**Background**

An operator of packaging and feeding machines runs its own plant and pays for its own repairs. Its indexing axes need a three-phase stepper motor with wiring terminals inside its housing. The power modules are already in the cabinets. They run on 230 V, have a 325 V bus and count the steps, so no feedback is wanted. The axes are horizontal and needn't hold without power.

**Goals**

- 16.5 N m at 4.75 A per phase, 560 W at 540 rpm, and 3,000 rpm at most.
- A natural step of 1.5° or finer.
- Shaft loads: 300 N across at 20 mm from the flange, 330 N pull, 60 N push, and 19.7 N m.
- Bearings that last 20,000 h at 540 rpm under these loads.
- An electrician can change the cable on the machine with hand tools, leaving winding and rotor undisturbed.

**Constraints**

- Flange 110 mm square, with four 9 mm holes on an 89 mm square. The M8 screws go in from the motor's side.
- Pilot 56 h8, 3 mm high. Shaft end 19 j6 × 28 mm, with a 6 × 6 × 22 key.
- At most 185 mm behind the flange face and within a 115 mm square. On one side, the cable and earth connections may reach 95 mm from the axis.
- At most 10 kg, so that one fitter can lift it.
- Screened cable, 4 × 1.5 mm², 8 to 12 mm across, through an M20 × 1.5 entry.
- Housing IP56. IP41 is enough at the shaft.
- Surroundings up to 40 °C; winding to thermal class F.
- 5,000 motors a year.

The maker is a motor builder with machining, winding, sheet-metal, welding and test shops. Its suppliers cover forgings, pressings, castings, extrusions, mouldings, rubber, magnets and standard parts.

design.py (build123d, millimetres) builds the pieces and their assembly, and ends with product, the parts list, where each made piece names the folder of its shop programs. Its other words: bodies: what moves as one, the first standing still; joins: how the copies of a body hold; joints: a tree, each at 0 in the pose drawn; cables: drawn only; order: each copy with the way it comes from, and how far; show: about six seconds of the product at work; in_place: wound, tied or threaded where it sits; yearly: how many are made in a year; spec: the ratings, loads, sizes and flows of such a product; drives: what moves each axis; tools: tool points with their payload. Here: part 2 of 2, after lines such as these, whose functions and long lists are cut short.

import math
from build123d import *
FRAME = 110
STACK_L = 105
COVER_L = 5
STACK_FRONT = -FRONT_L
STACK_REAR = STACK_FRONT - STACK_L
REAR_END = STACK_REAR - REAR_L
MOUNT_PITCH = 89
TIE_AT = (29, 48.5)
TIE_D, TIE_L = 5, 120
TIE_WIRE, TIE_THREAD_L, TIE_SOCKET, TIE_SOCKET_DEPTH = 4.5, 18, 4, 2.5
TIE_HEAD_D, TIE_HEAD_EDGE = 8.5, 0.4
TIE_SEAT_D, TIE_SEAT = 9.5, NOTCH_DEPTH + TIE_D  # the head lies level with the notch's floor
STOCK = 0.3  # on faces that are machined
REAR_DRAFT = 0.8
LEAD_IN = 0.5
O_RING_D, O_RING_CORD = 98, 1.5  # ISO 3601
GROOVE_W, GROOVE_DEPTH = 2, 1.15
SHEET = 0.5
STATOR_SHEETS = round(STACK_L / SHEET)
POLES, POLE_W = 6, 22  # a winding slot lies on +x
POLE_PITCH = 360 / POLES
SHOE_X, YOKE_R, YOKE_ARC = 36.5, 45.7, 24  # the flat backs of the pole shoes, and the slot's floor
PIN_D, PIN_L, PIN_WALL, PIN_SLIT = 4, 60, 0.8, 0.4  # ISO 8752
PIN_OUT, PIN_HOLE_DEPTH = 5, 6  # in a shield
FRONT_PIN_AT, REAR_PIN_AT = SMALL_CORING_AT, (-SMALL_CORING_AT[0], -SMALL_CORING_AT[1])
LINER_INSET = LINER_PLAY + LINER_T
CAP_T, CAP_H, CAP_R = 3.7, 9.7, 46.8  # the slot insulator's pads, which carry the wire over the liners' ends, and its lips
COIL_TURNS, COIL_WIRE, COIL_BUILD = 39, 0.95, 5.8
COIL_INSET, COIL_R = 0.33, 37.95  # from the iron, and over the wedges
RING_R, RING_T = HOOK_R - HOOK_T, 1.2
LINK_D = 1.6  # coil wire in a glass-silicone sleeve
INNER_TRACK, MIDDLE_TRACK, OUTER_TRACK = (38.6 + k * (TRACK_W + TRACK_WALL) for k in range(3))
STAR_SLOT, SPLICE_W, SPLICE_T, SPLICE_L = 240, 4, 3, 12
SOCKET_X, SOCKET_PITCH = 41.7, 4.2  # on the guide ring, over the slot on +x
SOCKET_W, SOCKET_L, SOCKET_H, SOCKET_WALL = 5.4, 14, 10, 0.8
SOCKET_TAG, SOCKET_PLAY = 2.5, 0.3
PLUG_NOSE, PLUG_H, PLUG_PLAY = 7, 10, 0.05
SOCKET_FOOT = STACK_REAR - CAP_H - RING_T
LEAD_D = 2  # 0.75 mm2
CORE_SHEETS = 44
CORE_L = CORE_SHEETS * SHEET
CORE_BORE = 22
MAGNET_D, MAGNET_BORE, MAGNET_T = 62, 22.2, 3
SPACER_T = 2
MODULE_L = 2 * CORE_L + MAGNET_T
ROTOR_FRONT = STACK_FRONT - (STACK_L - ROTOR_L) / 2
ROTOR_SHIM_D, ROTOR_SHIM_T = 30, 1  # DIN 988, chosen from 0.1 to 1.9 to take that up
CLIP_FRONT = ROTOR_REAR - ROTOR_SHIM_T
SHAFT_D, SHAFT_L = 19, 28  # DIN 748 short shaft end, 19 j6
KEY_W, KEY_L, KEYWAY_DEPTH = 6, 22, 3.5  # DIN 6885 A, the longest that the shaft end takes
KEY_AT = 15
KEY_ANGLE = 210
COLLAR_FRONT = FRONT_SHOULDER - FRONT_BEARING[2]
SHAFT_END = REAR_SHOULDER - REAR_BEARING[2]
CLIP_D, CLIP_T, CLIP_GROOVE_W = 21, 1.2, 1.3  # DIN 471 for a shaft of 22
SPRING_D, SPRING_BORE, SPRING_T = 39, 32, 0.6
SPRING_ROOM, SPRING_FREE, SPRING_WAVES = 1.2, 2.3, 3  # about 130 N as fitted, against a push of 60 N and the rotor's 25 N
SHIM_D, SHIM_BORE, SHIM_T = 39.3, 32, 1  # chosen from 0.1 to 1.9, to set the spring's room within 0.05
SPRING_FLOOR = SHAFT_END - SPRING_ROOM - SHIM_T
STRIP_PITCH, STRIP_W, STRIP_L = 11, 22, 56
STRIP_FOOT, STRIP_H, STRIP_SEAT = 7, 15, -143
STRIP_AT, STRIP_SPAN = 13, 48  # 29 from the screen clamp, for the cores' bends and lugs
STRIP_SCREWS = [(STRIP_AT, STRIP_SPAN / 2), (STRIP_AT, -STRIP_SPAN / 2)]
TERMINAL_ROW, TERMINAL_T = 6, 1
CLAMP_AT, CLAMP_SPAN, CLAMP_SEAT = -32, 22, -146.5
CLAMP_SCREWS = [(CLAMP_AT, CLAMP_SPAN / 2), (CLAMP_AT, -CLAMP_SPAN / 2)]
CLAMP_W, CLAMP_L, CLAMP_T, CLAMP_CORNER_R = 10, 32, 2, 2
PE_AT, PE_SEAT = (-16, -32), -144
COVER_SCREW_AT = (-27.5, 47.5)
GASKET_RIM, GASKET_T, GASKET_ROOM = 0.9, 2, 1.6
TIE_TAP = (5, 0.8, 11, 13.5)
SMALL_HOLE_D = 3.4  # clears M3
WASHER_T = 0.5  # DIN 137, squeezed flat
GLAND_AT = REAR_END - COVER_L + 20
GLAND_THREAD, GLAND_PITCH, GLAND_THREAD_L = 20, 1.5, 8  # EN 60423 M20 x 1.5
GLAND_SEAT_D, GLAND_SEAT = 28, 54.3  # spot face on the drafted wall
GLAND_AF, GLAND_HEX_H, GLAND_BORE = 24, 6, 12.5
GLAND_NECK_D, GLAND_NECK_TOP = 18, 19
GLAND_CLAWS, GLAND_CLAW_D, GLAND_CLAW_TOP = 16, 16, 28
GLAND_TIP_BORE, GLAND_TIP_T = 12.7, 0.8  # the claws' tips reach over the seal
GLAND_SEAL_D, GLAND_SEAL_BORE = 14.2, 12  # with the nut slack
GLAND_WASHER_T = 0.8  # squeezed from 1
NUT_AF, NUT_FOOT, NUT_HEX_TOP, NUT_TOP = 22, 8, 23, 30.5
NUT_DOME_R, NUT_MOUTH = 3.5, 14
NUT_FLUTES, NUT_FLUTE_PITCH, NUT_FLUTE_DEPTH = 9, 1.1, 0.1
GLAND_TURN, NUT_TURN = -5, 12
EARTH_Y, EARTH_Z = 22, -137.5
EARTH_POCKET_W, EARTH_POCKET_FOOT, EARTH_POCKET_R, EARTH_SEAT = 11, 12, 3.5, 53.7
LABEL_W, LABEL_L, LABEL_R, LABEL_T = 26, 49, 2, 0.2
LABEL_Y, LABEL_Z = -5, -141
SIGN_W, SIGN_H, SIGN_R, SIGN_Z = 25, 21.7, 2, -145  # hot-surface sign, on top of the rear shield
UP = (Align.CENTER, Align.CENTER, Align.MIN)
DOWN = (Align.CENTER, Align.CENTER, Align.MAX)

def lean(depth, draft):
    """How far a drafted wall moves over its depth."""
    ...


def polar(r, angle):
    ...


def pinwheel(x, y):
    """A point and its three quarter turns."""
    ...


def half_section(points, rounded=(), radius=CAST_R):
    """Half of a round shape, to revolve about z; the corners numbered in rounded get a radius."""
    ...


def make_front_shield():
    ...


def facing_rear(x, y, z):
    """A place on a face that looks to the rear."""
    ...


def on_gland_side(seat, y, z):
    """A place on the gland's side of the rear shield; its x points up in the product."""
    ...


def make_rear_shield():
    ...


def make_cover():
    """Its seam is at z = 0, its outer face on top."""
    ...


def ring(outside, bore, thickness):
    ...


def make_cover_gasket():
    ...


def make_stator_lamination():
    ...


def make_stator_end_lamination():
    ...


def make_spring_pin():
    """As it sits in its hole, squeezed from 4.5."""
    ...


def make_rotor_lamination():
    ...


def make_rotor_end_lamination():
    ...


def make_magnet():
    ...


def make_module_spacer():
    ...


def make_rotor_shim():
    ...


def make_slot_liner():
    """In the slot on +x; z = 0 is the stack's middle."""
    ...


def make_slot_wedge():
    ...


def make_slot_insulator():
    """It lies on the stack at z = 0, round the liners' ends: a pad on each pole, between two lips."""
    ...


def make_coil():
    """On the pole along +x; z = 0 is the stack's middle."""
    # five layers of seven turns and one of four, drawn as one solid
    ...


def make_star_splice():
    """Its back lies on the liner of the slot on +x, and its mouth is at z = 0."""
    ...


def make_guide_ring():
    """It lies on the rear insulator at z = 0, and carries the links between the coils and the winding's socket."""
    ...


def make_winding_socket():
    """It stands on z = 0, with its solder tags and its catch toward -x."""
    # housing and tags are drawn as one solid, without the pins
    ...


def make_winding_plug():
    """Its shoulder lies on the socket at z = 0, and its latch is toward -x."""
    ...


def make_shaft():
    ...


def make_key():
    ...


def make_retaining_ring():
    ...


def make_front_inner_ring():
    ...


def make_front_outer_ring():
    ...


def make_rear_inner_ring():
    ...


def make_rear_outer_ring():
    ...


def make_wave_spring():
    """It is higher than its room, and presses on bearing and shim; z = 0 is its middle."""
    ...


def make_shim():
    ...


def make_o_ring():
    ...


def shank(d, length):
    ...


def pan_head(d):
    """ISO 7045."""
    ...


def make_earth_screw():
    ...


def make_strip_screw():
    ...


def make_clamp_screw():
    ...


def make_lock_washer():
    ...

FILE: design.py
def make_small_lock_washer():
    return ring(7, 3.2, WASHER_T)


def make_tie_screw():
    """A long screw with the head of ISO 4762; its shank keeps the size of the wire that the thread is rolled on."""
    head, shank_r, end = TIE_HEAD_D / 2, TIE_WIRE / 2, TIE_THREAD_L - TIE_L
    with BuildPart() as screw:
        revolve(half_section([(0, TIE_D), (head - TIE_HEAD_EDGE, TIE_D), (head, TIE_D - TIE_HEAD_EDGE), (head, 0), (shank_r, 0),
                              (shank_r, end), (TIE_D / 2, end), (TIE_D / 2, LEAD_IN - TIE_L), (TIE_D / 2 - LEAD_IN, -TIE_L),
                              (0, -TIE_L)]), Axis.Z)
        with BuildSketch(Plane.XY.offset(TIE_D)):
            RegularPolygon(TIE_SOCKET / 2, 6, major_radius=False)
        extrude(amount=-TIE_SOCKET_DEPTH, mode=Mode.SUBTRACT)
    return screw.part


def make_cover_screw():
    """ISO 10642 M4 x 12."""
    with BuildPart() as screw:
        add(shank(4, 12))
        Cone(2, 4.48, 2.48, align=DOWN)
        with BuildSketch():
            RegularPolygon(1.25, 6, major_radius=False)
        extrude(amount=-1.76, mode=Mode.SUBTRACT)
    return screw.part


def make_terminal_strip():
    with BuildPart() as strip:
        with BuildSketch():
            RectangleRounded(STRIP_W, STRIP_L, 2)
            with GridLocations(0, STRIP_SPAN, 1, 2):
                Circle(SMALL_HOLE_D / 2, mode=Mode.SUBTRACT)
        extrude(amount=STRIP_FOOT)
        with GridLocations(0, STRIP_PITCH, 1, 4):
            Box(STRIP_W, 1.5, STRIP_H, align=UP)
    return strip.part


def make_terminal():
    """A bridge with two M3 screws: one for the motor's lead, one for the cable's core."""
    # bridge, clamping washers and screw heads are drawn as one solid
    with BuildPart() as terminal:
        Box(STRIP_W - 2, STRIP_PITCH - 3, TERMINAL_T, align=UP)
        with Locations((-TERMINAL_ROW, 0, TERMINAL_T), (TERMINAL_ROW, 0, TERMINAL_T)):
            Box(7, 7, TERMINAL_T, align=UP)
            with Locations((0, 0, TERMINAL_T)):
                add(pan_head(3))
    return terminal.part


def make_screen_clamp():
    with BuildPart() as clamp:
        with BuildSketch():
            RectangleRounded(CLAMP_W, CLAMP_L, CLAMP_CORNER_R)
            with GridLocations(0, CLAMP_SPAN, 1, 2):
                Circle(SMALL_HOLE_D / 2, mode=Mode.SUBTRACT)
        extrude(amount=CLAMP_T)
    return clamp.part


def hexagon(across, foot, top, bevel):
    """A hexagon whose corners are turned off at its top."""
    corner = across / math.sqrt(3)
    with BuildPart() as flats:
        with BuildSketch(Plane.XY.offset(foot)):
            RegularPolygon(across / 2, 6, major_radius=False)
        extrude(amount=top - foot)
        revolve(half_section([(0, foot), (corner - 0.3, foot), (corner - 0.3, top - bevel), (across / 2 - 0.2, top), (0, top)]),
                Axis.Z, mode=Mode.INTERSECT)
    return flats.part


def make_gland_body():
    """Its washer lies on z = 0, and its thread points to -z."""
    # the body and its insert with the claws are drawn as one solid
    hex_top = GLAND_WASHER_T + GLAND_HEX_H
    with BuildPart() as body:
        add(hexagon(GLAND_AF, GLAND_WASHER_T, hex_top, 0.5))
        with Locations((0, 0, GLAND_WASHER_T)):
            Cylinder(GLAND_THREAD / 2, GLAND_THREAD_L, align=DOWN)
            Cylinder(GLAND_NECK_D / 2, GLAND_NECK_TOP - GLAND_WASHER_T, align=UP)
        Hole(GLAND_BORE / 2, GLAND_NECK_TOP)
        # claws round the seal
        claw, seal, tip, under = GLAND_CLAW_D / 2, GLAND_SEAL_D / 2, GLAND_TIP_BORE / 2, GLAND_CLAW_TOP - GLAND_TIP_T
        revolve(half_section([(seal, GLAND_NECK_TOP), (claw, GLAND_NECK_TOP), (claw, GLAND_CLAW_TOP), (tip, GLAND_CLAW_TOP),
                              (tip, under), (seal, under)]), Axis.Z)
        with BuildSketch(Plane.XY.offset(GLAND_NECK_TOP)):
            with PolarLocations(seal, GLAND_CLAWS):
                Rectangle(4, 0.6)
        extrude(amount=GLAND_CLAW_TOP - GLAND_NECK_TOP, mode=Mode.SUBTRACT)
    return body.part


def make_gland_seal():
    return ring(GLAND_SEAL_D, GLAND_SEAL_BORE, GLAND_CLAW_TOP - GLAND_TIP_T - GLAND_NECK_TOP)


def make_gland_washer():
    return ring(GLAND_AF, GLAND_THREAD, 1)


def make_gland_nut():
    dome = NUT_AF / 2 - 0.3
    with BuildPart() as nut:
        add(hexagon(NUT_AF, NUT_FOOT, NUT_HEX_TOP, 1.5))
        with BuildSketch(Plane.XY.offset(NUT_FOOT)):
            with PolarLocations(NUT_AF / 2, 6, start_angle=30):
                with GridLocations(0, NUT_FLUTE_PITCH, 1, NUT_FLUTES):
                    Polygon((-NUT_FLUTE_DEPTH, 0), (0, -0.45), (1, 0), (0, 0.45), align=None)
        extrude(amount=NUT_HEX_TOP - NUT_FOOT, mode=Mode.SUBTRACT)
        revolve(half_section([(0, NUT_HEX_TOP), (dome, NUT_HEX_TOP), (dome, NUT_TOP), (0, NUT_TOP)], (2,), NUT_DOME_R), Axis.Z)
        revolve(half_section([(0, NUT_FOOT), (GLAND_NECK_D / 2, NUT_FOOT), (GLAND_NECK_D / 2, NUT_HEX_TOP),
                              (GLAND_CLAW_D / 2, GLAND_CLAW_TOP), (NUT_MOUTH / 2, GLAND_CLAW_TOP + 1), (NUT_MOUTH / 2, NUT_TOP),
                              (0, NUT_TOP)]), Axis.Z, mode=Mode.SUBTRACT)
    return nut.part


def make_label():
    with BuildPart() as label:
        with BuildSketch():
            RectangleRounded(LABEL_W, LABEL_L, LABEL_R)
        extrude(amount=LABEL_T)
    return label.part


def make_heat_sign():
    """A triangle that points to -x."""
    with BuildPart() as sign:
        with BuildSketch() as triangle:
            Polygon((-SIGN_H / 2, 0), (SIGN_H / 2, -SIGN_W / 2), (SIGN_H / 2, SIGN_W / 2), align=None)
            fillet(triangle.vertices(), SIGN_R)
        extrude(amount=LABEL_T)
    return sign.part


MOTOR = Plane((0, 0, FRAME / 2), (0, 1, 0), (1, 0, 0)).location
ROTOR = MOTOR * Rot(0, 0, KEY_ANGLE)
GLAND = MOTOR * on_gland_side(GLAND_SEAT, 0, GLAND_AT).location
EARTH_SEATS = [MOTOR * on_gland_side(EARTH_SEAT, EARTH_Y, EARTH_Z).location, MOTOR * facing_rear(*PE_AT, PE_SEAT)]
STRIP_SEATS = [MOTOR * facing_rear(x, y, STRIP_SEAT - STRIP_FOOT) for x, y in STRIP_SCREWS]
CLAMP_SEATS = [MOTOR * facing_rear(x, y, CLAMP_SEAT - CLAMP_T) for x, y in CLAMP_SCREWS]
LABEL = MOTOR * Location((FRAME / 2 - lean(STACK_REAR + STOCK - LABEL_Z, REAR_DRAFT), LABEL_Y, LABEL_Z), (0, 90 + REAR_DRAFT, 0))
SIGN = MOTOR * Rot(0, 0, 90) * Location((FRAME / 2 - lean(STACK_REAR + STOCK - SIGN_Z, REAR_DRAFT), 0, SIGN_Z), (0, 90 + REAR_DRAFT, 0))
MODULE_FRONTS = [ROTOR_FRONT, ROTOR_FRONT - MODULE_L - SPACER_T]
# Front face of each rotor core, and whether its sheets are turned over: north, south, south, north
CORES = [(MODULE_FRONTS[0], False), (MODULE_FRONTS[0] - CORE_L - MAGNET_T, True),
         (MODULE_FRONTS[1], True), (MODULE_FRONTS[1] - CORE_L - MAGNET_T, False)]
CORE_PLACES = [ROTOR * (Location((0, 0, front), (0, 180, 0)) if over else Pos(0, 0, front - CORE_L)) for front, over in CORES]
SLOTS = [MOTOR * Location((0, 0, STACK_FRONT - STACK_L / 2), k * POLE_PITCH) for k in range(POLES)]

if __name__ == "__main__":
    stator_sheet, rotor_sheet, insulator, coil = make_stator_lamination(), make_rotor_lamination(), make_slot_insulator(), make_coil()
    rotor_end, liner, wedge = make_rotor_end_lamination(), make_slot_liner(), make_slot_wedge()
    magnet, o_ring, terminal = make_magnet(), make_o_ring(), make_terminal()
    tie_screw, cover_screw, earth_screw = make_tie_screw(), make_cover_screw(), make_earth_screw()
    strip_screw, clamp_screw, lock_washer = make_strip_screw(), make_clamp_screw(), make_lock_washer()
    spring_pin, small_washer = make_spring_pin(), make_small_lock_washer()
    seal_inset = GROOVE_DEPTH / 2
    assembly = Compound(children=[
        MOTOR * make_front_shield(),  # Front shield-1
        MOTOR * make_rear_shield(),  # Rear shield-1
        MOTOR * Pos(0, 0, STACK_FRONT - SHEET) * make_stator_end_lamination(),  # Stator end lamination-1
        *[MOTOR * Pos(0, 0, STACK_FRONT - (k + 1) * SHEET) * stator_sheet for k in range(1, STATOR_SHEETS)],  # Stator lamination
        MOTOR * Pos(*FRONT_PIN_AT, STACK_FRONT + PIN_OUT - PIN_L) * spring_pin,  # Spring pin-1
        MOTOR * Pos(*REAR_PIN_AT, STACK_REAR - PIN_OUT) * spring_pin,  # Spring pin-2
        MOTOR * Pos(0, 0, STACK_FRONT) * insulator,  # Slot insulator-1
        MOTOR * facing_rear(0, 0, STACK_REAR) * insulator,  # Slot insulator-2
        *[slot * liner for slot in SLOTS],  # Slot liner
        *[slot * Rot(0, 0, POLE_PITCH / 2) * coil for slot in SLOTS],  # Coil
        *[slot * Plane.YZ.offset(SHOE_X + LINER_INSET).location * wedge for slot in SLOTS],  # Slot wedge
        MOTOR * Location((0, 0, STACK_REAR), STAR_SLOT) * make_star_splice(),  # Star splice-1
        MOTOR * facing_rear(0, 0, STACK_REAR - CAP_H) * make_guide_ring(),  # Guide ring-1
        MOTOR * facing_rear(SOCKET_X, 0, SOCKET_FOOT) * make_winding_socket(),  # Winding socket-1
        MOTOR * facing_rear(SOCKET_X, 0, SOCKET_FOOT - SOCKET_H) * make_winding_plug(),  # Winding plug-1
        *[MOTOR * Pos(0, 0, z) * o_ring for z in (STACK_FRONT + seal_inset, STACK_REAR - seal_inset)],  # O-ring
        *[MOTOR * Pos(x, y, -TIE_SEAT) * tie_screw for x, y in pinwheel(*TIE_AT)],  # Tie screw
        ROTOR * make_shaft(),  # Shaft-1
        *[core * Pos(0, 0, CORE_L - SHEET) * rotor_end for core in CORE_PLACES],  # Rotor end lamination
        *[core * Pos(0, 0, CORE_L - (k + 1) * SHEET) * rotor_sheet for core in CORE_PLACES for k in range(1, CORE_SHEETS)],  # Rotor lamination
        *[ROTOR * Pos(0, 0, front - CORE_L - MAGNET_T) * magnet for front in MODULE_FRONTS],  # Magnet
        ROTOR * Pos(0, 0, MODULE_FRONTS[1]) * make_module_spacer(),  # Module spacer-1
        ROTOR * Pos(0, 0, CLIP_FRONT) * make_rotor_shim(),  # Rotor shim-1
        ROTOR * Pos(0, 0, CLIP_FRONT - CLIP_T) * make_retaining_ring(),  # Retaining ring-1
        ROTOR * Plane((0, SHAFT_D / 2 - KEYWAY_DEPTH, KEY_AT), (0, 0, 1), (0, 1, 0)).location * make_key(),  # Key-1
        MOTOR * Pos(0, 0, COLLAR_FRONT) * make_front_inner_ring(),  # Front inner ring-1
        MOTOR * Pos(0, 0, COLLAR_FRONT) * make_front_outer_ring(),  # Front outer ring-1
        MOTOR * Pos(0, 0, SHAFT_END) * make_rear_inner_ring(),  # Rear inner ring-1
        MOTOR * Pos(0, 0, SHAFT_END) * make_rear_outer_ring(),  # Rear outer ring-1
        MOTOR * Pos(0, 0, SHAFT_END - SPRING_ROOM / 2) * make_wave_spring(),  # Wave spring-1
        MOTOR * Pos(0, 0, SPRING_FLOOR) * make_shim(),  # Shim-1
        MOTOR * facing_rear(STRIP_AT, 0, STRIP_SEAT) * make_terminal_strip(),  # Terminal strip-1
        *[MOTOR * facing_rear(STRIP_AT, k * STRIP_PITCH, STRIP_SEAT - STRIP_FOOT) * terminal for k in (-1, 0, 1)],  # Terminal
        *[seat * Pos(0, 0, WASHER_T) * strip_screw for seat in STRIP_SEATS],  # Strip screw
        MOTOR * facing_rear(CLAMP_AT, 0, CLAMP_SEAT) * make_screen_clamp(),  # Screen clamp-1
        *[seat * Pos(0, 0, WASHER_T) * clamp_screw for seat in CLAMP_SEATS],  # Clamp screw
        *[seat * small_washer for seat in STRIP_SEATS + CLAMP_SEATS],  # Small lock washer
        *[seat * lock_washer for seat in EARTH_SEATS],  # Lock washer
        *[seat * Pos(0, 0, WASHER_T) * earth_screw for seat in EARTH_SEATS],  # Earth screw
        MOTOR * Pos(0, 0, REAR_END - (GASKET_T + GASKET_ROOM) / 2) * make_cover_gasket(),  # Cover gasket-1
        MOTOR * facing_rear(0, 0, REAR_END) * make_cover(),  # Cover-1
        *[MOTOR * facing_rear(x, y, REAR_END - COVER_L) * cover_screw for x, y in pinwheel(*COVER_SCREW_AT)],  # Cover screw
        GLAND * Pos(0, 0, (GLAND_WASHER_T - 1) / 2) * make_gland_washer(),  # Gland washer-1
        GLAND * Rot(0, 0, GLAND_TURN) * make_gland_body(),  # Gland body-1
        GLAND * Pos(0, 0, GLAND_NECK_TOP) * make_gland_seal(),  # Gland seal-1
        GLAND * Rot(0, 0, NUT_TURN) * make_gland_nut(),  # Gland nut-1
        LABEL * make_label(),  # Label-1
        SIGN * make_heat_sign(),  # Heat sign-1
    ])


def point(x, y, z):
    return [round(z, 2), round(x, 2), round(y + FRAME / 2, 2)]


def wire_point(r, angle, z, around=0, rearward=0):
    """A point of a wire, and the way that it runs there."""
    return ["stator", point(*polar(r, angle), z), [-rearward, *polar(around, angle + 90)]]


def coil_edge(r, inside):
    """The angle from a slot's middle to the next coil, that far inside the coil's flank."""
    return POLE_PITCH / 2 - math.degrees(math.asin((POLE_W / 2 + COIL_INSET + COIL_BUILD - inside) / r))


LYING = SOCKET_FOOT - LINK_D / 2 - 0.05  # a wire in a channel
SPLICE_R = YOKE_R - LINER_INSET - SPLICE_T / 2


def coil_head(r, slot, side, around, rearward):
    """Where the wire leaves the head of the coil before (-1) or after (1) a slot."""
    return wire_point(r, slot + side * coil_edge(r, 1), STACK_REAR - CAP_T - COIL_BUILD / 2, around, rearward)


def coil_flank(slot, side, rearward):
    """Where it leaves that coil's flank, inside the slot."""
    return wire_point(MIDDLE_TRACK, slot + side * coil_edge(MIDDLE_TRACK, 0), STACK_REAR + CAP_T, rearward=rearward)


def in_channel(r, start, end):
    """From the notch over one slot to that over another."""
    return [wire_point(r, angle, LYING, around=1) for angle in range(round(start) + 10, round(end), 20)]


def dive(r, slot):
    """Out of a channel, down through the notch over a slot."""
    return wire_point(r, slot - 2, STACK_REAR - CAP_H + RING_T / 2, around=1, rearward=-1.5)


def coil_link(r, slot):
    """From the coil before that slot, along a channel, to the opposite coil."""
    far = slot + 2 * POLE_PITCH
    return [coil_head(r, slot, -1, 0.6, 1), *in_channel(r, slot, far), dive(r, far), coil_flank(far, 1, -1)]


def star_links():
    """To the splice: the two coils beside its slot, and the coil before them along the middle channel."""
    splice, before = wire_point(SPLICE_R, STAR_SLOT, STACK_REAR, rearward=-1), STAR_SLOT - POLE_PITCH
    return [*[[coil_head(SPLICE_R, STAR_SLOT, side, -side, 0), splice] for side in (-1, 1)],
            [coil_head(MIDDLE_TRACK + LINK_D / 2, before, -1, 0.6, 1), *in_channel(MIDDLE_TRACK, before, STAR_SLOT), dive(MIDDLE_TRACK, STAR_SLOT), splice]]


def socket_links():
    """To the socket's tags: the two coils beside its slot, and the next along the inner channel."""
    far = 2 * POLE_PITCH
    tags = [point(SOCKET_X - SOCKET_W / 2 - SOCKET_TAG / 2, k * SOCKET_PITCH, LYING) for k in (-1, 0, 1)]
    return [*[[coil_flank(0, side, 1), ["stator", tag, REAR]] for side, tag in zip((-1, 1), tags)],
            [["stator", tags[2], [0, 0, 1]], *in_channel(INNER_TRACK, POLE_PITCH / 3, far), dive(INNER_TRACK, far), coil_flank(far, -1, -1)]]


def phase_lead(k):
    """From the plug, in a bow, to terminal k."""
    top = STRIP_SEAT - STRIP_FOOT - TERMINAL_T - LEAD_D / 2
    plug, screw = SOCKET_FOOT - SOCKET_H - PLUG_H, STRIP_AT + TERMINAL_ROW
    return [["stator", point(SOCKET_X, k * SOCKET_PITCH, plug), REAR],
            ["stator", point(SOCKET_X - 3.5 * LEAD_D, k * (SOCKET_PITCH + STRIP_PITCH) / 2, plug - 3.5 * LEAD_D), [0, -1, 0.4 * k]],
            ["stator", point(screw + 3, k * STRIP_PITCH, top - 1), [0.5, -1, 0]]]


def copies(name, count):
    return [f"{name}-{k + 1}" for k in range(count)]


def bought(name, material, finish, grams, **more):
    return {"bought": name, "material": material, "finish": finish, "grams": grams, **more}


def thread(male, d, pitch, start, end):
    return {"male": male, "d": d, "pitch": pitch, "from": list(start), "to": list(end)}


def put(names, way, travel):
    return {"put": [names] if isinstance(names, str) else names, "from": way, "travel": travel}


def pack(name, sheets, way):
    """It leaves its die as one piece: each stroke presses a sheet onto the one before."""
    return {"group": name, "steps": [{"put": sheets[:1]}, *[put(sheet, way, 2) for sheet in sheets[1:]]]}


FRONT, REAR, SIDE = [1, 0, 0], [-1, 0, 0], [0, -1, 0]
KEY_WAY = [0, *polar(1, KEY_ANGLE + 90)]
STATOR_STACK = ["Stator end lamination-1", *copies("Stator lamination", STATOR_SHEETS - 1)]
ROTOR_SHEETS = copies("Rotor lamination", len(CORES) * (CORE_SHEETS - 1))
ROTOR_CORES = [[end, *ROTOR_SHEETS[k * (CORE_SHEETS - 1):(k + 1) * (CORE_SHEETS - 1)]]
               for k, end in enumerate(copies("Rotor end lamination", len(CORES)))]
ROTOR_RINGS = ["Magnet-1", "Module spacer-1", "Magnet-2"]
CORE_FACES = [(core[-1], core[0]) if over else (core[0], core[-1]) for core, (_, over) in zip(ROTOR_CORES, CORES)]  # front and rear sheet
# The finished motor is sprayed matt black, with flange face, shaft, seats and earth points masked.
BLACK = "#161718 paint"
GLAND_UNIT = "cable gland M20x1.5, nickel-plated brass with FKM seal, IP68, 150 C, for cable of 6 to 12 mm"
PLUG_UNIT = "keyed connector with latch, 3 poles, pitch 4.2, 600 V 9 A, 150 C"
FILM = "#ece6d2 plastic"
STRIP_UNIT = "barrier terminal strip, 3 poles, pitch 11, 500 V 20 A"

product = {
    "name": "Three-phase hybrid stepper motor, 110 mm flange",
    "yearly": 5000,
    "pieces": {
        "Front shield": {"folder": "front_shield", "material": "aluminium A380", "finish": BLACK},
        "Rear shield": {"folder": "rear_shield", "material": "aluminium A380", "finish": BLACK},
        "Cover": {"folder": "cover", "material": "aluminium A380", "finish": BLACK},
        "Stator lamination": {"folder": "stator_lamination", "material": "electrical steel M400-50A", "finish": BLACK},
        "Stator end lamination": {"folder": "stator_end_lamination", "material": "electrical steel M400-50A", "finish": BLACK},
        "Rotor lamination": {"folder": "rotor_lamination", "material": "electrical steel M400-50A", "finish": "steel"},
        "Rotor end lamination": {"folder": "rotor_end_lamination", "material": "electrical steel M400-50A", "finish": "steel"},
        "Module spacer": {"folder": "module_spacer", "material": "aluminium 5052-H32", "finish": "aluminium"},
        "Shaft": {"folder": "shaft", "material": "stainless steel 303", "finish": "stainless steel"},
        # tightened to 3 N m on thread locker
        "Tie screw": {"folder": "tie_screw", "material": "bolt steel 23MnB4", "finish": "zinc steel",
                      "threads": [thread(True, TIE_D, TIE_TAP[1], (0, 0, TIE_THREAD_L - TIE_L), (0, 0, -TIE_L))]},
        "Slot insulator": {"folder": "slot_insulator", "material": "PA6-GF30 V0", "finish": "#e6dfc8 plastic"},
        # liner and wedge are of class F laminate, a polyester film between two fleeces
        "Slot liner": {"folder": "slot_liner", "material": "PET", "finish": FILM},
        "Slot wedge": {"folder": "slot_wedge", "material": "PET", "finish": FILM},
        "Guide ring": {"folder": "guide_ring", "material": "PA6-GF30 V0", "finish": "#e6dfc8 plastic"},
        "Screen clamp": {"folder": "screen_clamp", "material": "steel DC01", "finish": "zinc steel"},
        "Cover gasket": {"folder": "cover_gasket", "material": "rubber FKM", "finish": "black rubber"},  # self-adhesive on the cover's side
        "Label": {"folder": "label", "material": "PET", "finish": "white plastic"},
        "Coil": bought(f"enamelled copper winding wire {COIL_WIRE} mm, class F, {COIL_TURNS} turns, 0.27 ohm", "copper", "copper", 71),
        "Star splice": bought("closed-end crimp splice for enamelled wire, in a class F sleeve", "PA6", "yellow plastic", 0.4),
        "Winding socket": bought(f"socket of a {PLUG_UNIT}", "PA6-GF30 V0", "white plastic", 1.4),
        "Winding plug": bought(f"plug of a {PLUG_UNIT}", "PA6 V0", "white plastic", 1.8),
        "Magnet": bought(f"ring magnet NdFeB N45SH {MAGNET_D} x {MAGNET_BORE} x {MAGNET_T}, axial, supplied unmagnetised", "NdFeB", "nickel", 59),
        "Spring pin": bought(f"slotted spring pin ISO 8752 {PIN_D} x {PIN_L}", "spring steel", "steel", 3.6),
        "Front inner ring": {"bought": "BEARING 6204"},
        "Front outer ring": {"bought": "BEARING 6204"},
        "Rear inner ring": {"bought": "BEARING 6203"},
        "Rear outer ring": {"bought": "BEARING 6203"},
        "Wave spring": bought(f"wave spring washer {SPRING_D} x {SPRING_BORE} x {SPRING_T}, free height {SPRING_FREE}, for a 6203 bearing",
                              "spring steel", "blackened steel", 1.8, flexible=True),
        "Shim": bought(f"shim ring {SHIM_D} x {SHIM_BORE} x {SHIM_T} for a 6203 bearing", "spring steel", "steel", 3.2),
        "Rotor shim": bought(f"shim ring DIN 988 {CORE_BORE} x {ROTOR_SHIM_D} x {ROTOR_SHIM_T}", "steel DC01", "steel", 2.6),
        "Retaining ring": bought("retaining ring DIN 471 22 x 1.2", "spring steel", "blackened steel", 1.6, flexible=True),
        "Key": bought(f"parallel key DIN 6885 A {KEY_W} x {KEY_W} x {KEY_L}", "steel C45", "steel", 5.8),
        "O-ring": {"bought": f"ORING {O_RING_D}x{O_RING_CORD}", "material": "rubber FKM"},
        "Cover screw": {"bought": "ISO10642 M4x12", "finish": "blackened steel"},  # with a locking patch
        "Earth screw": {"bought": "ISO7045 M4x6", "finish": "nickel"},
        "Lock washer": {"bought": "DIN137 M4", "finish": "blackened steel"},
        "Small lock washer": {"bought": "DIN137 M3", "finish": "blackened steel"},
        "Strip screw": {"bought": "ISO7045 M3x12"},
        "Clamp screw": {"bought": "ISO7045 M3x12"},
        "Terminal strip": bought(STRIP_UNIT, "PA6-GF30 V0", "grey plastic", 13),
        "Terminal": bought(STRIP_UNIT, "brass C260", "brass", 3),
        "Gland body": bought(GLAND_UNIT, "brass C260", "nickel", 48, threads=[
            thread(True, GLAND_THREAD, GLAND_PITCH, (0, 0, GLAND_WASHER_T), (0, 0, GLAND_WASHER_T - GLAND_THREAD_L)),
            thread(True, GLAND_NECK_D, GLAND_PITCH, (0, 0, NUT_FOOT), (0, 0, GLAND_NECK_TOP))]),
        "Gland nut": bought(GLAND_UNIT, "brass C260", "nickel", 29, threads=[
            thread(False, GLAND_NECK_D, GLAND_PITCH, (0, 0, NUT_FOOT), (0, 0, NUT_HEX_TOP))]),
        "Gland seal": bought(GLAND_UNIT, "rubber FKM", "black rubber", 0.7),  # the nut closes it on the user's cable
        "Gland washer": bought("sealing washer M20 for a cable gland, FKM", "rubber FKM", "black rubber", 0.3),
        "Heat sign": bought(f"self-adhesive hot-surface sign ISO 7010 W017, side {SIGN_W}", "PET", "yellow plastic", 0.1),
    },
    "bodies": {
        "stator": ["Front shield-1"],
        "rotor": ["Shaft-1", *[sheet for core in ROTOR_CORES for sheet in core], *ROTOR_RINGS, "Rotor shim-1", "Retaining ring-1", "Key-1",
                  "Front inner ring-1", "Rear inner ring-1"],
    },
    "joins": [
        # The interlocks hold each pack until it is impregnated; the varnish then bonds its sheets
        *[[a, b, "glue"] for sheets in (STATOR_STACK, *ROTOR_CORES) for a, b in zip(sheets, sheets[1:])],
        # Cores, magnets and spacer are bonded with an adhesive that cures cold; one sheet of each core is listed
        *[[core[CORE_SHEETS // 2], "Shaft-1", "glue"] for core in ROTOR_CORES],
        *[[between, sheet, "glue"] for between, before, after in zip(ROTOR_RINGS, CORE_FACES, CORE_FACES[1:]) for sheet in (before[1], after[0])],
        # a spring pin grips every sheet that it passes; only the end sheet is listed
        *[["Spring pin-1", piece, "press"] for piece in (STATOR_STACK[0], "Front shield-1")],
        *[["Spring pin-2", piece, "press"] for piece in (STATOR_STACK[-1], "Rear shield-1")],
        # the coils are wound round the poles over both insulators, and varnished
        *[[coil, insulator, "tie"] for coil in copies("Coil", POLES) for insulator in copies("Slot insulator", 2)],
        # the varnish bonds liners, wedges and splice in their slots
        *[[liner, STATOR_STACK[0], "glue"] for liner in copies("Slot liner", POLES)],
        *[[wedge, liner, "glue"] for wedge, liner in zip(copies("Slot wedge", POLES), copies("Slot liner", POLES))],
        ["Star splice-1", copies("Slot liner", POLES)[round(STAR_SLOT / POLE_PITCH)], "glue"],
        ["Guide ring-1", "Slot insulator-2", "snap"],
        ["Winding socket-1", "Guide ring-1", "glue"],
        ["Winding plug-1", "Winding socket-1", "snap"],
        ["Cover gasket-1", "Cover-1", "glue"],
        ["Retaining ring-1", "Shaft-1", "snap"],
        ["Key-1", "Shaft-1", "press"],
        ["Front inner ring-1", "Shaft-1", "press"],
        ["Rear inner ring-1", "Shaft-1", "press"],
        ["Label-1", "Rear shield-1", "glue"],
        ["Heat sign-1", "Rear shield-1", "glue"],
    ],
    "joints": [{"name": "shaft", "type": "hinge", "on": "stator", "moves": "rotor", "at": point(0, 0, 0), "axis": FRONT}],
    # 16.5 N m at 4.75 A, 560 W at 540 rpm, 3000 rpm at most.
    # 262 ampere-turns a pole and 2 mWb a magnet (at 100 C) hold 16.7 N m on these four cores, with the iron saturated.
    # The copper loses 37 W cold and 47 W warm. In still air at 40 C the case may reach 85 C and the winding 95 C.
    # At speed, 40 W more in the iron bring the winding to 120 C, or to 85 C on a machine's flange.
    "drives": [{"joint": "shaft", "by": [STATOR_STACK[20], ROTOR_CORES[0][11]], "rated": 16.5, "peak": 16.7, "speed": 18000, "brake": False}],
    "tools": [{"on": "Shaft-1", "at": point(0, 0, 20), "payload_kg": 30.6}],  # the radial load of 300 N
    # Supply: three phases U, V, W from the power module in the cabinet, 325 V bus, 4.75 A rms and 6.7 A peak.
    # The module limits the current and trips on a short; its mains input has the fuse.
    # The user's screened 4 x 1.5 mm2 cable, 8 to 12 across, comes through the gland to the screen clamp, the terminal strip and the inner earth screw.
    # Terminals 1, 2, 3: a lead of 0.75 mm2 each to the plug; the socket's tags are soldered to the coils at 330, 30 and 90 degrees.
    # Each of these is wound in one wire with the opposite coil, so that both turn the same pole to the rotor; the link lies in a channel.
    # The splice joins the other three ends in star: 1.1 ohm between two terminals.
    # There is no brake, encoder, sensor or fan; the stop circuit disables the power module.
    "cables": [
        *[{"d": LEAD_D, "finish": f"{colour} plastic", "through": phase_lead(k)}
          for k, colour in enumerate(("brown", "black", "blue"), -1)],
        *[{"d": LINK_D, "finish": "yellow plastic", "through": way}
          for way in (coil_link(OUTER_TRACK, 60), coil_link(INNER_TRACK, 120), coil_link(OUTER_TRACK, 180), *star_links(), *socket_links())],
    ],
    "order": [
        pack("stator pack", STATOR_STACK, REAR),
        {"put": ["@stator pack"]},
        put("Spring pin-1", FRONT, 60),
        put("Spring pin-2", REAR, 60),
        put("Slot insulator-1", FRONT, 6),
        put("Slot insulator-2", REAR, 6),
        put(copies("Slot liner", POLES), REAR, 120),
        {"put": copies("Coil", POLES), "in_place": "wound"},
        put(copies("Slot wedge", POLES), FRONT, 120),
        put("Star splice-1", REAR, 25),
        {"group": "wiring ring", "steps": [{"put": ["Guide ring-1"]}, put("Winding socket-1", REAR, 5)]},
        # The links, left as slack loops, are laid in the channels and the ends soldered; the stator is varnished and baked, and its bore honed
        put("@wiring ring", REAR, 10),
        {"group": "rear end", "steps": [
            {"put": ["Rear shield-1"]},
            put("Shim-1", FRONT, 20),
            put("Wave spring-1", FRONT, 20),
            put("O-ring-2", FRONT, 6)]},
        put("@rear end", REAR, 25),
        *[pack(f"core {k}", core, FRONT if over else REAR) for k, (core, (_, over)) in enumerate(zip(ROTOR_CORES, CORES), 1)],
        {"group": "rotor", "steps": [
            {"put": ["Shaft-1"]},
            *[put(piece, REAR, 115) for piece in ("@core 1", "Magnet-1", "@core 2", "Module spacer-1", "@core 3", "Magnet-2", "@core 4")],
            put("Rotor shim-1", REAR, 20),
            put("Retaining ring-1", REAR, 20),
            # the rim is ground on the shaft's centres and washed, before the bearings go on
            put(["Front inner ring-1", "Front outer ring-1"], FRONT, 50),
            put(["Rear inner ring-1", "Rear outer ring-1"], REAR, 15)]},
        # it isn't magnetic yet, and is lowered in upright through a sleeve of 0.05 foil, which is then drawn out
        put("@rotor", FRONT, 130),
        {"group": "front end", "steps": [{"put": ["Front shield-1"]}, put("O-ring-1", REAR, 6)]},
        put("@front end", FRONT, 50),
        put(copies("Tie screw", 4), FRONT, 140),
        # The closed motor is magnetised in a fixture with a coil over each module, in opposite senses.
        # The strip comes with its three leads and their plug.
        put(["Terminal strip-1", *copies("Terminal", 3)], REAR, 25),
        put("Winding plug-1", REAR, 25),
        put("Screen clamp-1", REAR, 20),
        put(copies("Small lock washer", 4), REAR, 20),
        put(copies("Strip screw", 2), REAR, 25),
        put(copies("Clamp screw", 2), REAR, 25),
        put("Lock washer-2", REAR, 20),
        put("Earth screw-2", REAR, 25),
        {"group": "cover", "steps": [{"put": ["Cover-1"]}, put("Cover gasket-1", FRONT, 5)]},
        put("@cover", REAR, 10),
        put(copies("Cover screw", 4), REAR, 15),
        put("Gland washer-1", SIDE, 5),
        put(["Gland body-1", "Gland seal-1", "Gland nut-1"], SIDE, 12),
        put("Lock washer-1", SIDE, 5),
        put("Earth screw-1", SIDE, 10),
        put("Key-1", KEY_WAY, 8),
        put("Label-1", [0, 1, 0], 5),
        put("Heat sign-1", [0, 0, 1], 5),
    ],
    "show": [
        *[{"move": {"shaft": angle}, "seconds": 0.8} for angle in (90, 180, 270, 360)],
        {"move": {"shaft": -360}, "seconds": 2.8, "steady": True},
    ],
    "spec": {
        "size": [SHAFT_L - REAR_END + COVER_L, None, FRAME],
        "grams": 8200,
        "volts": 230,  # at the power module
        "ip": 41,  # at the shaft; the housing is IP56
        "mates": [["Front shield-1", f"holes {MOUNT_PITCH}"]],
        "loads": [{"on": "Shaft-1", "newtons": 300, "way": [0, 0, -1], "at": point(0, 0, 20)},
                  {"on": "Shaft-1", "newtons": 330, "way": FRONT, "at": point(0, 0, SHAFT_L)},
                  {"on": "Shaft-1", "newtons": 60, "way": REAR, "at": point(0, 0, SHAFT_L)},
                  {"joint": "shaft", "newton_metres": 19.7}],
    },
}
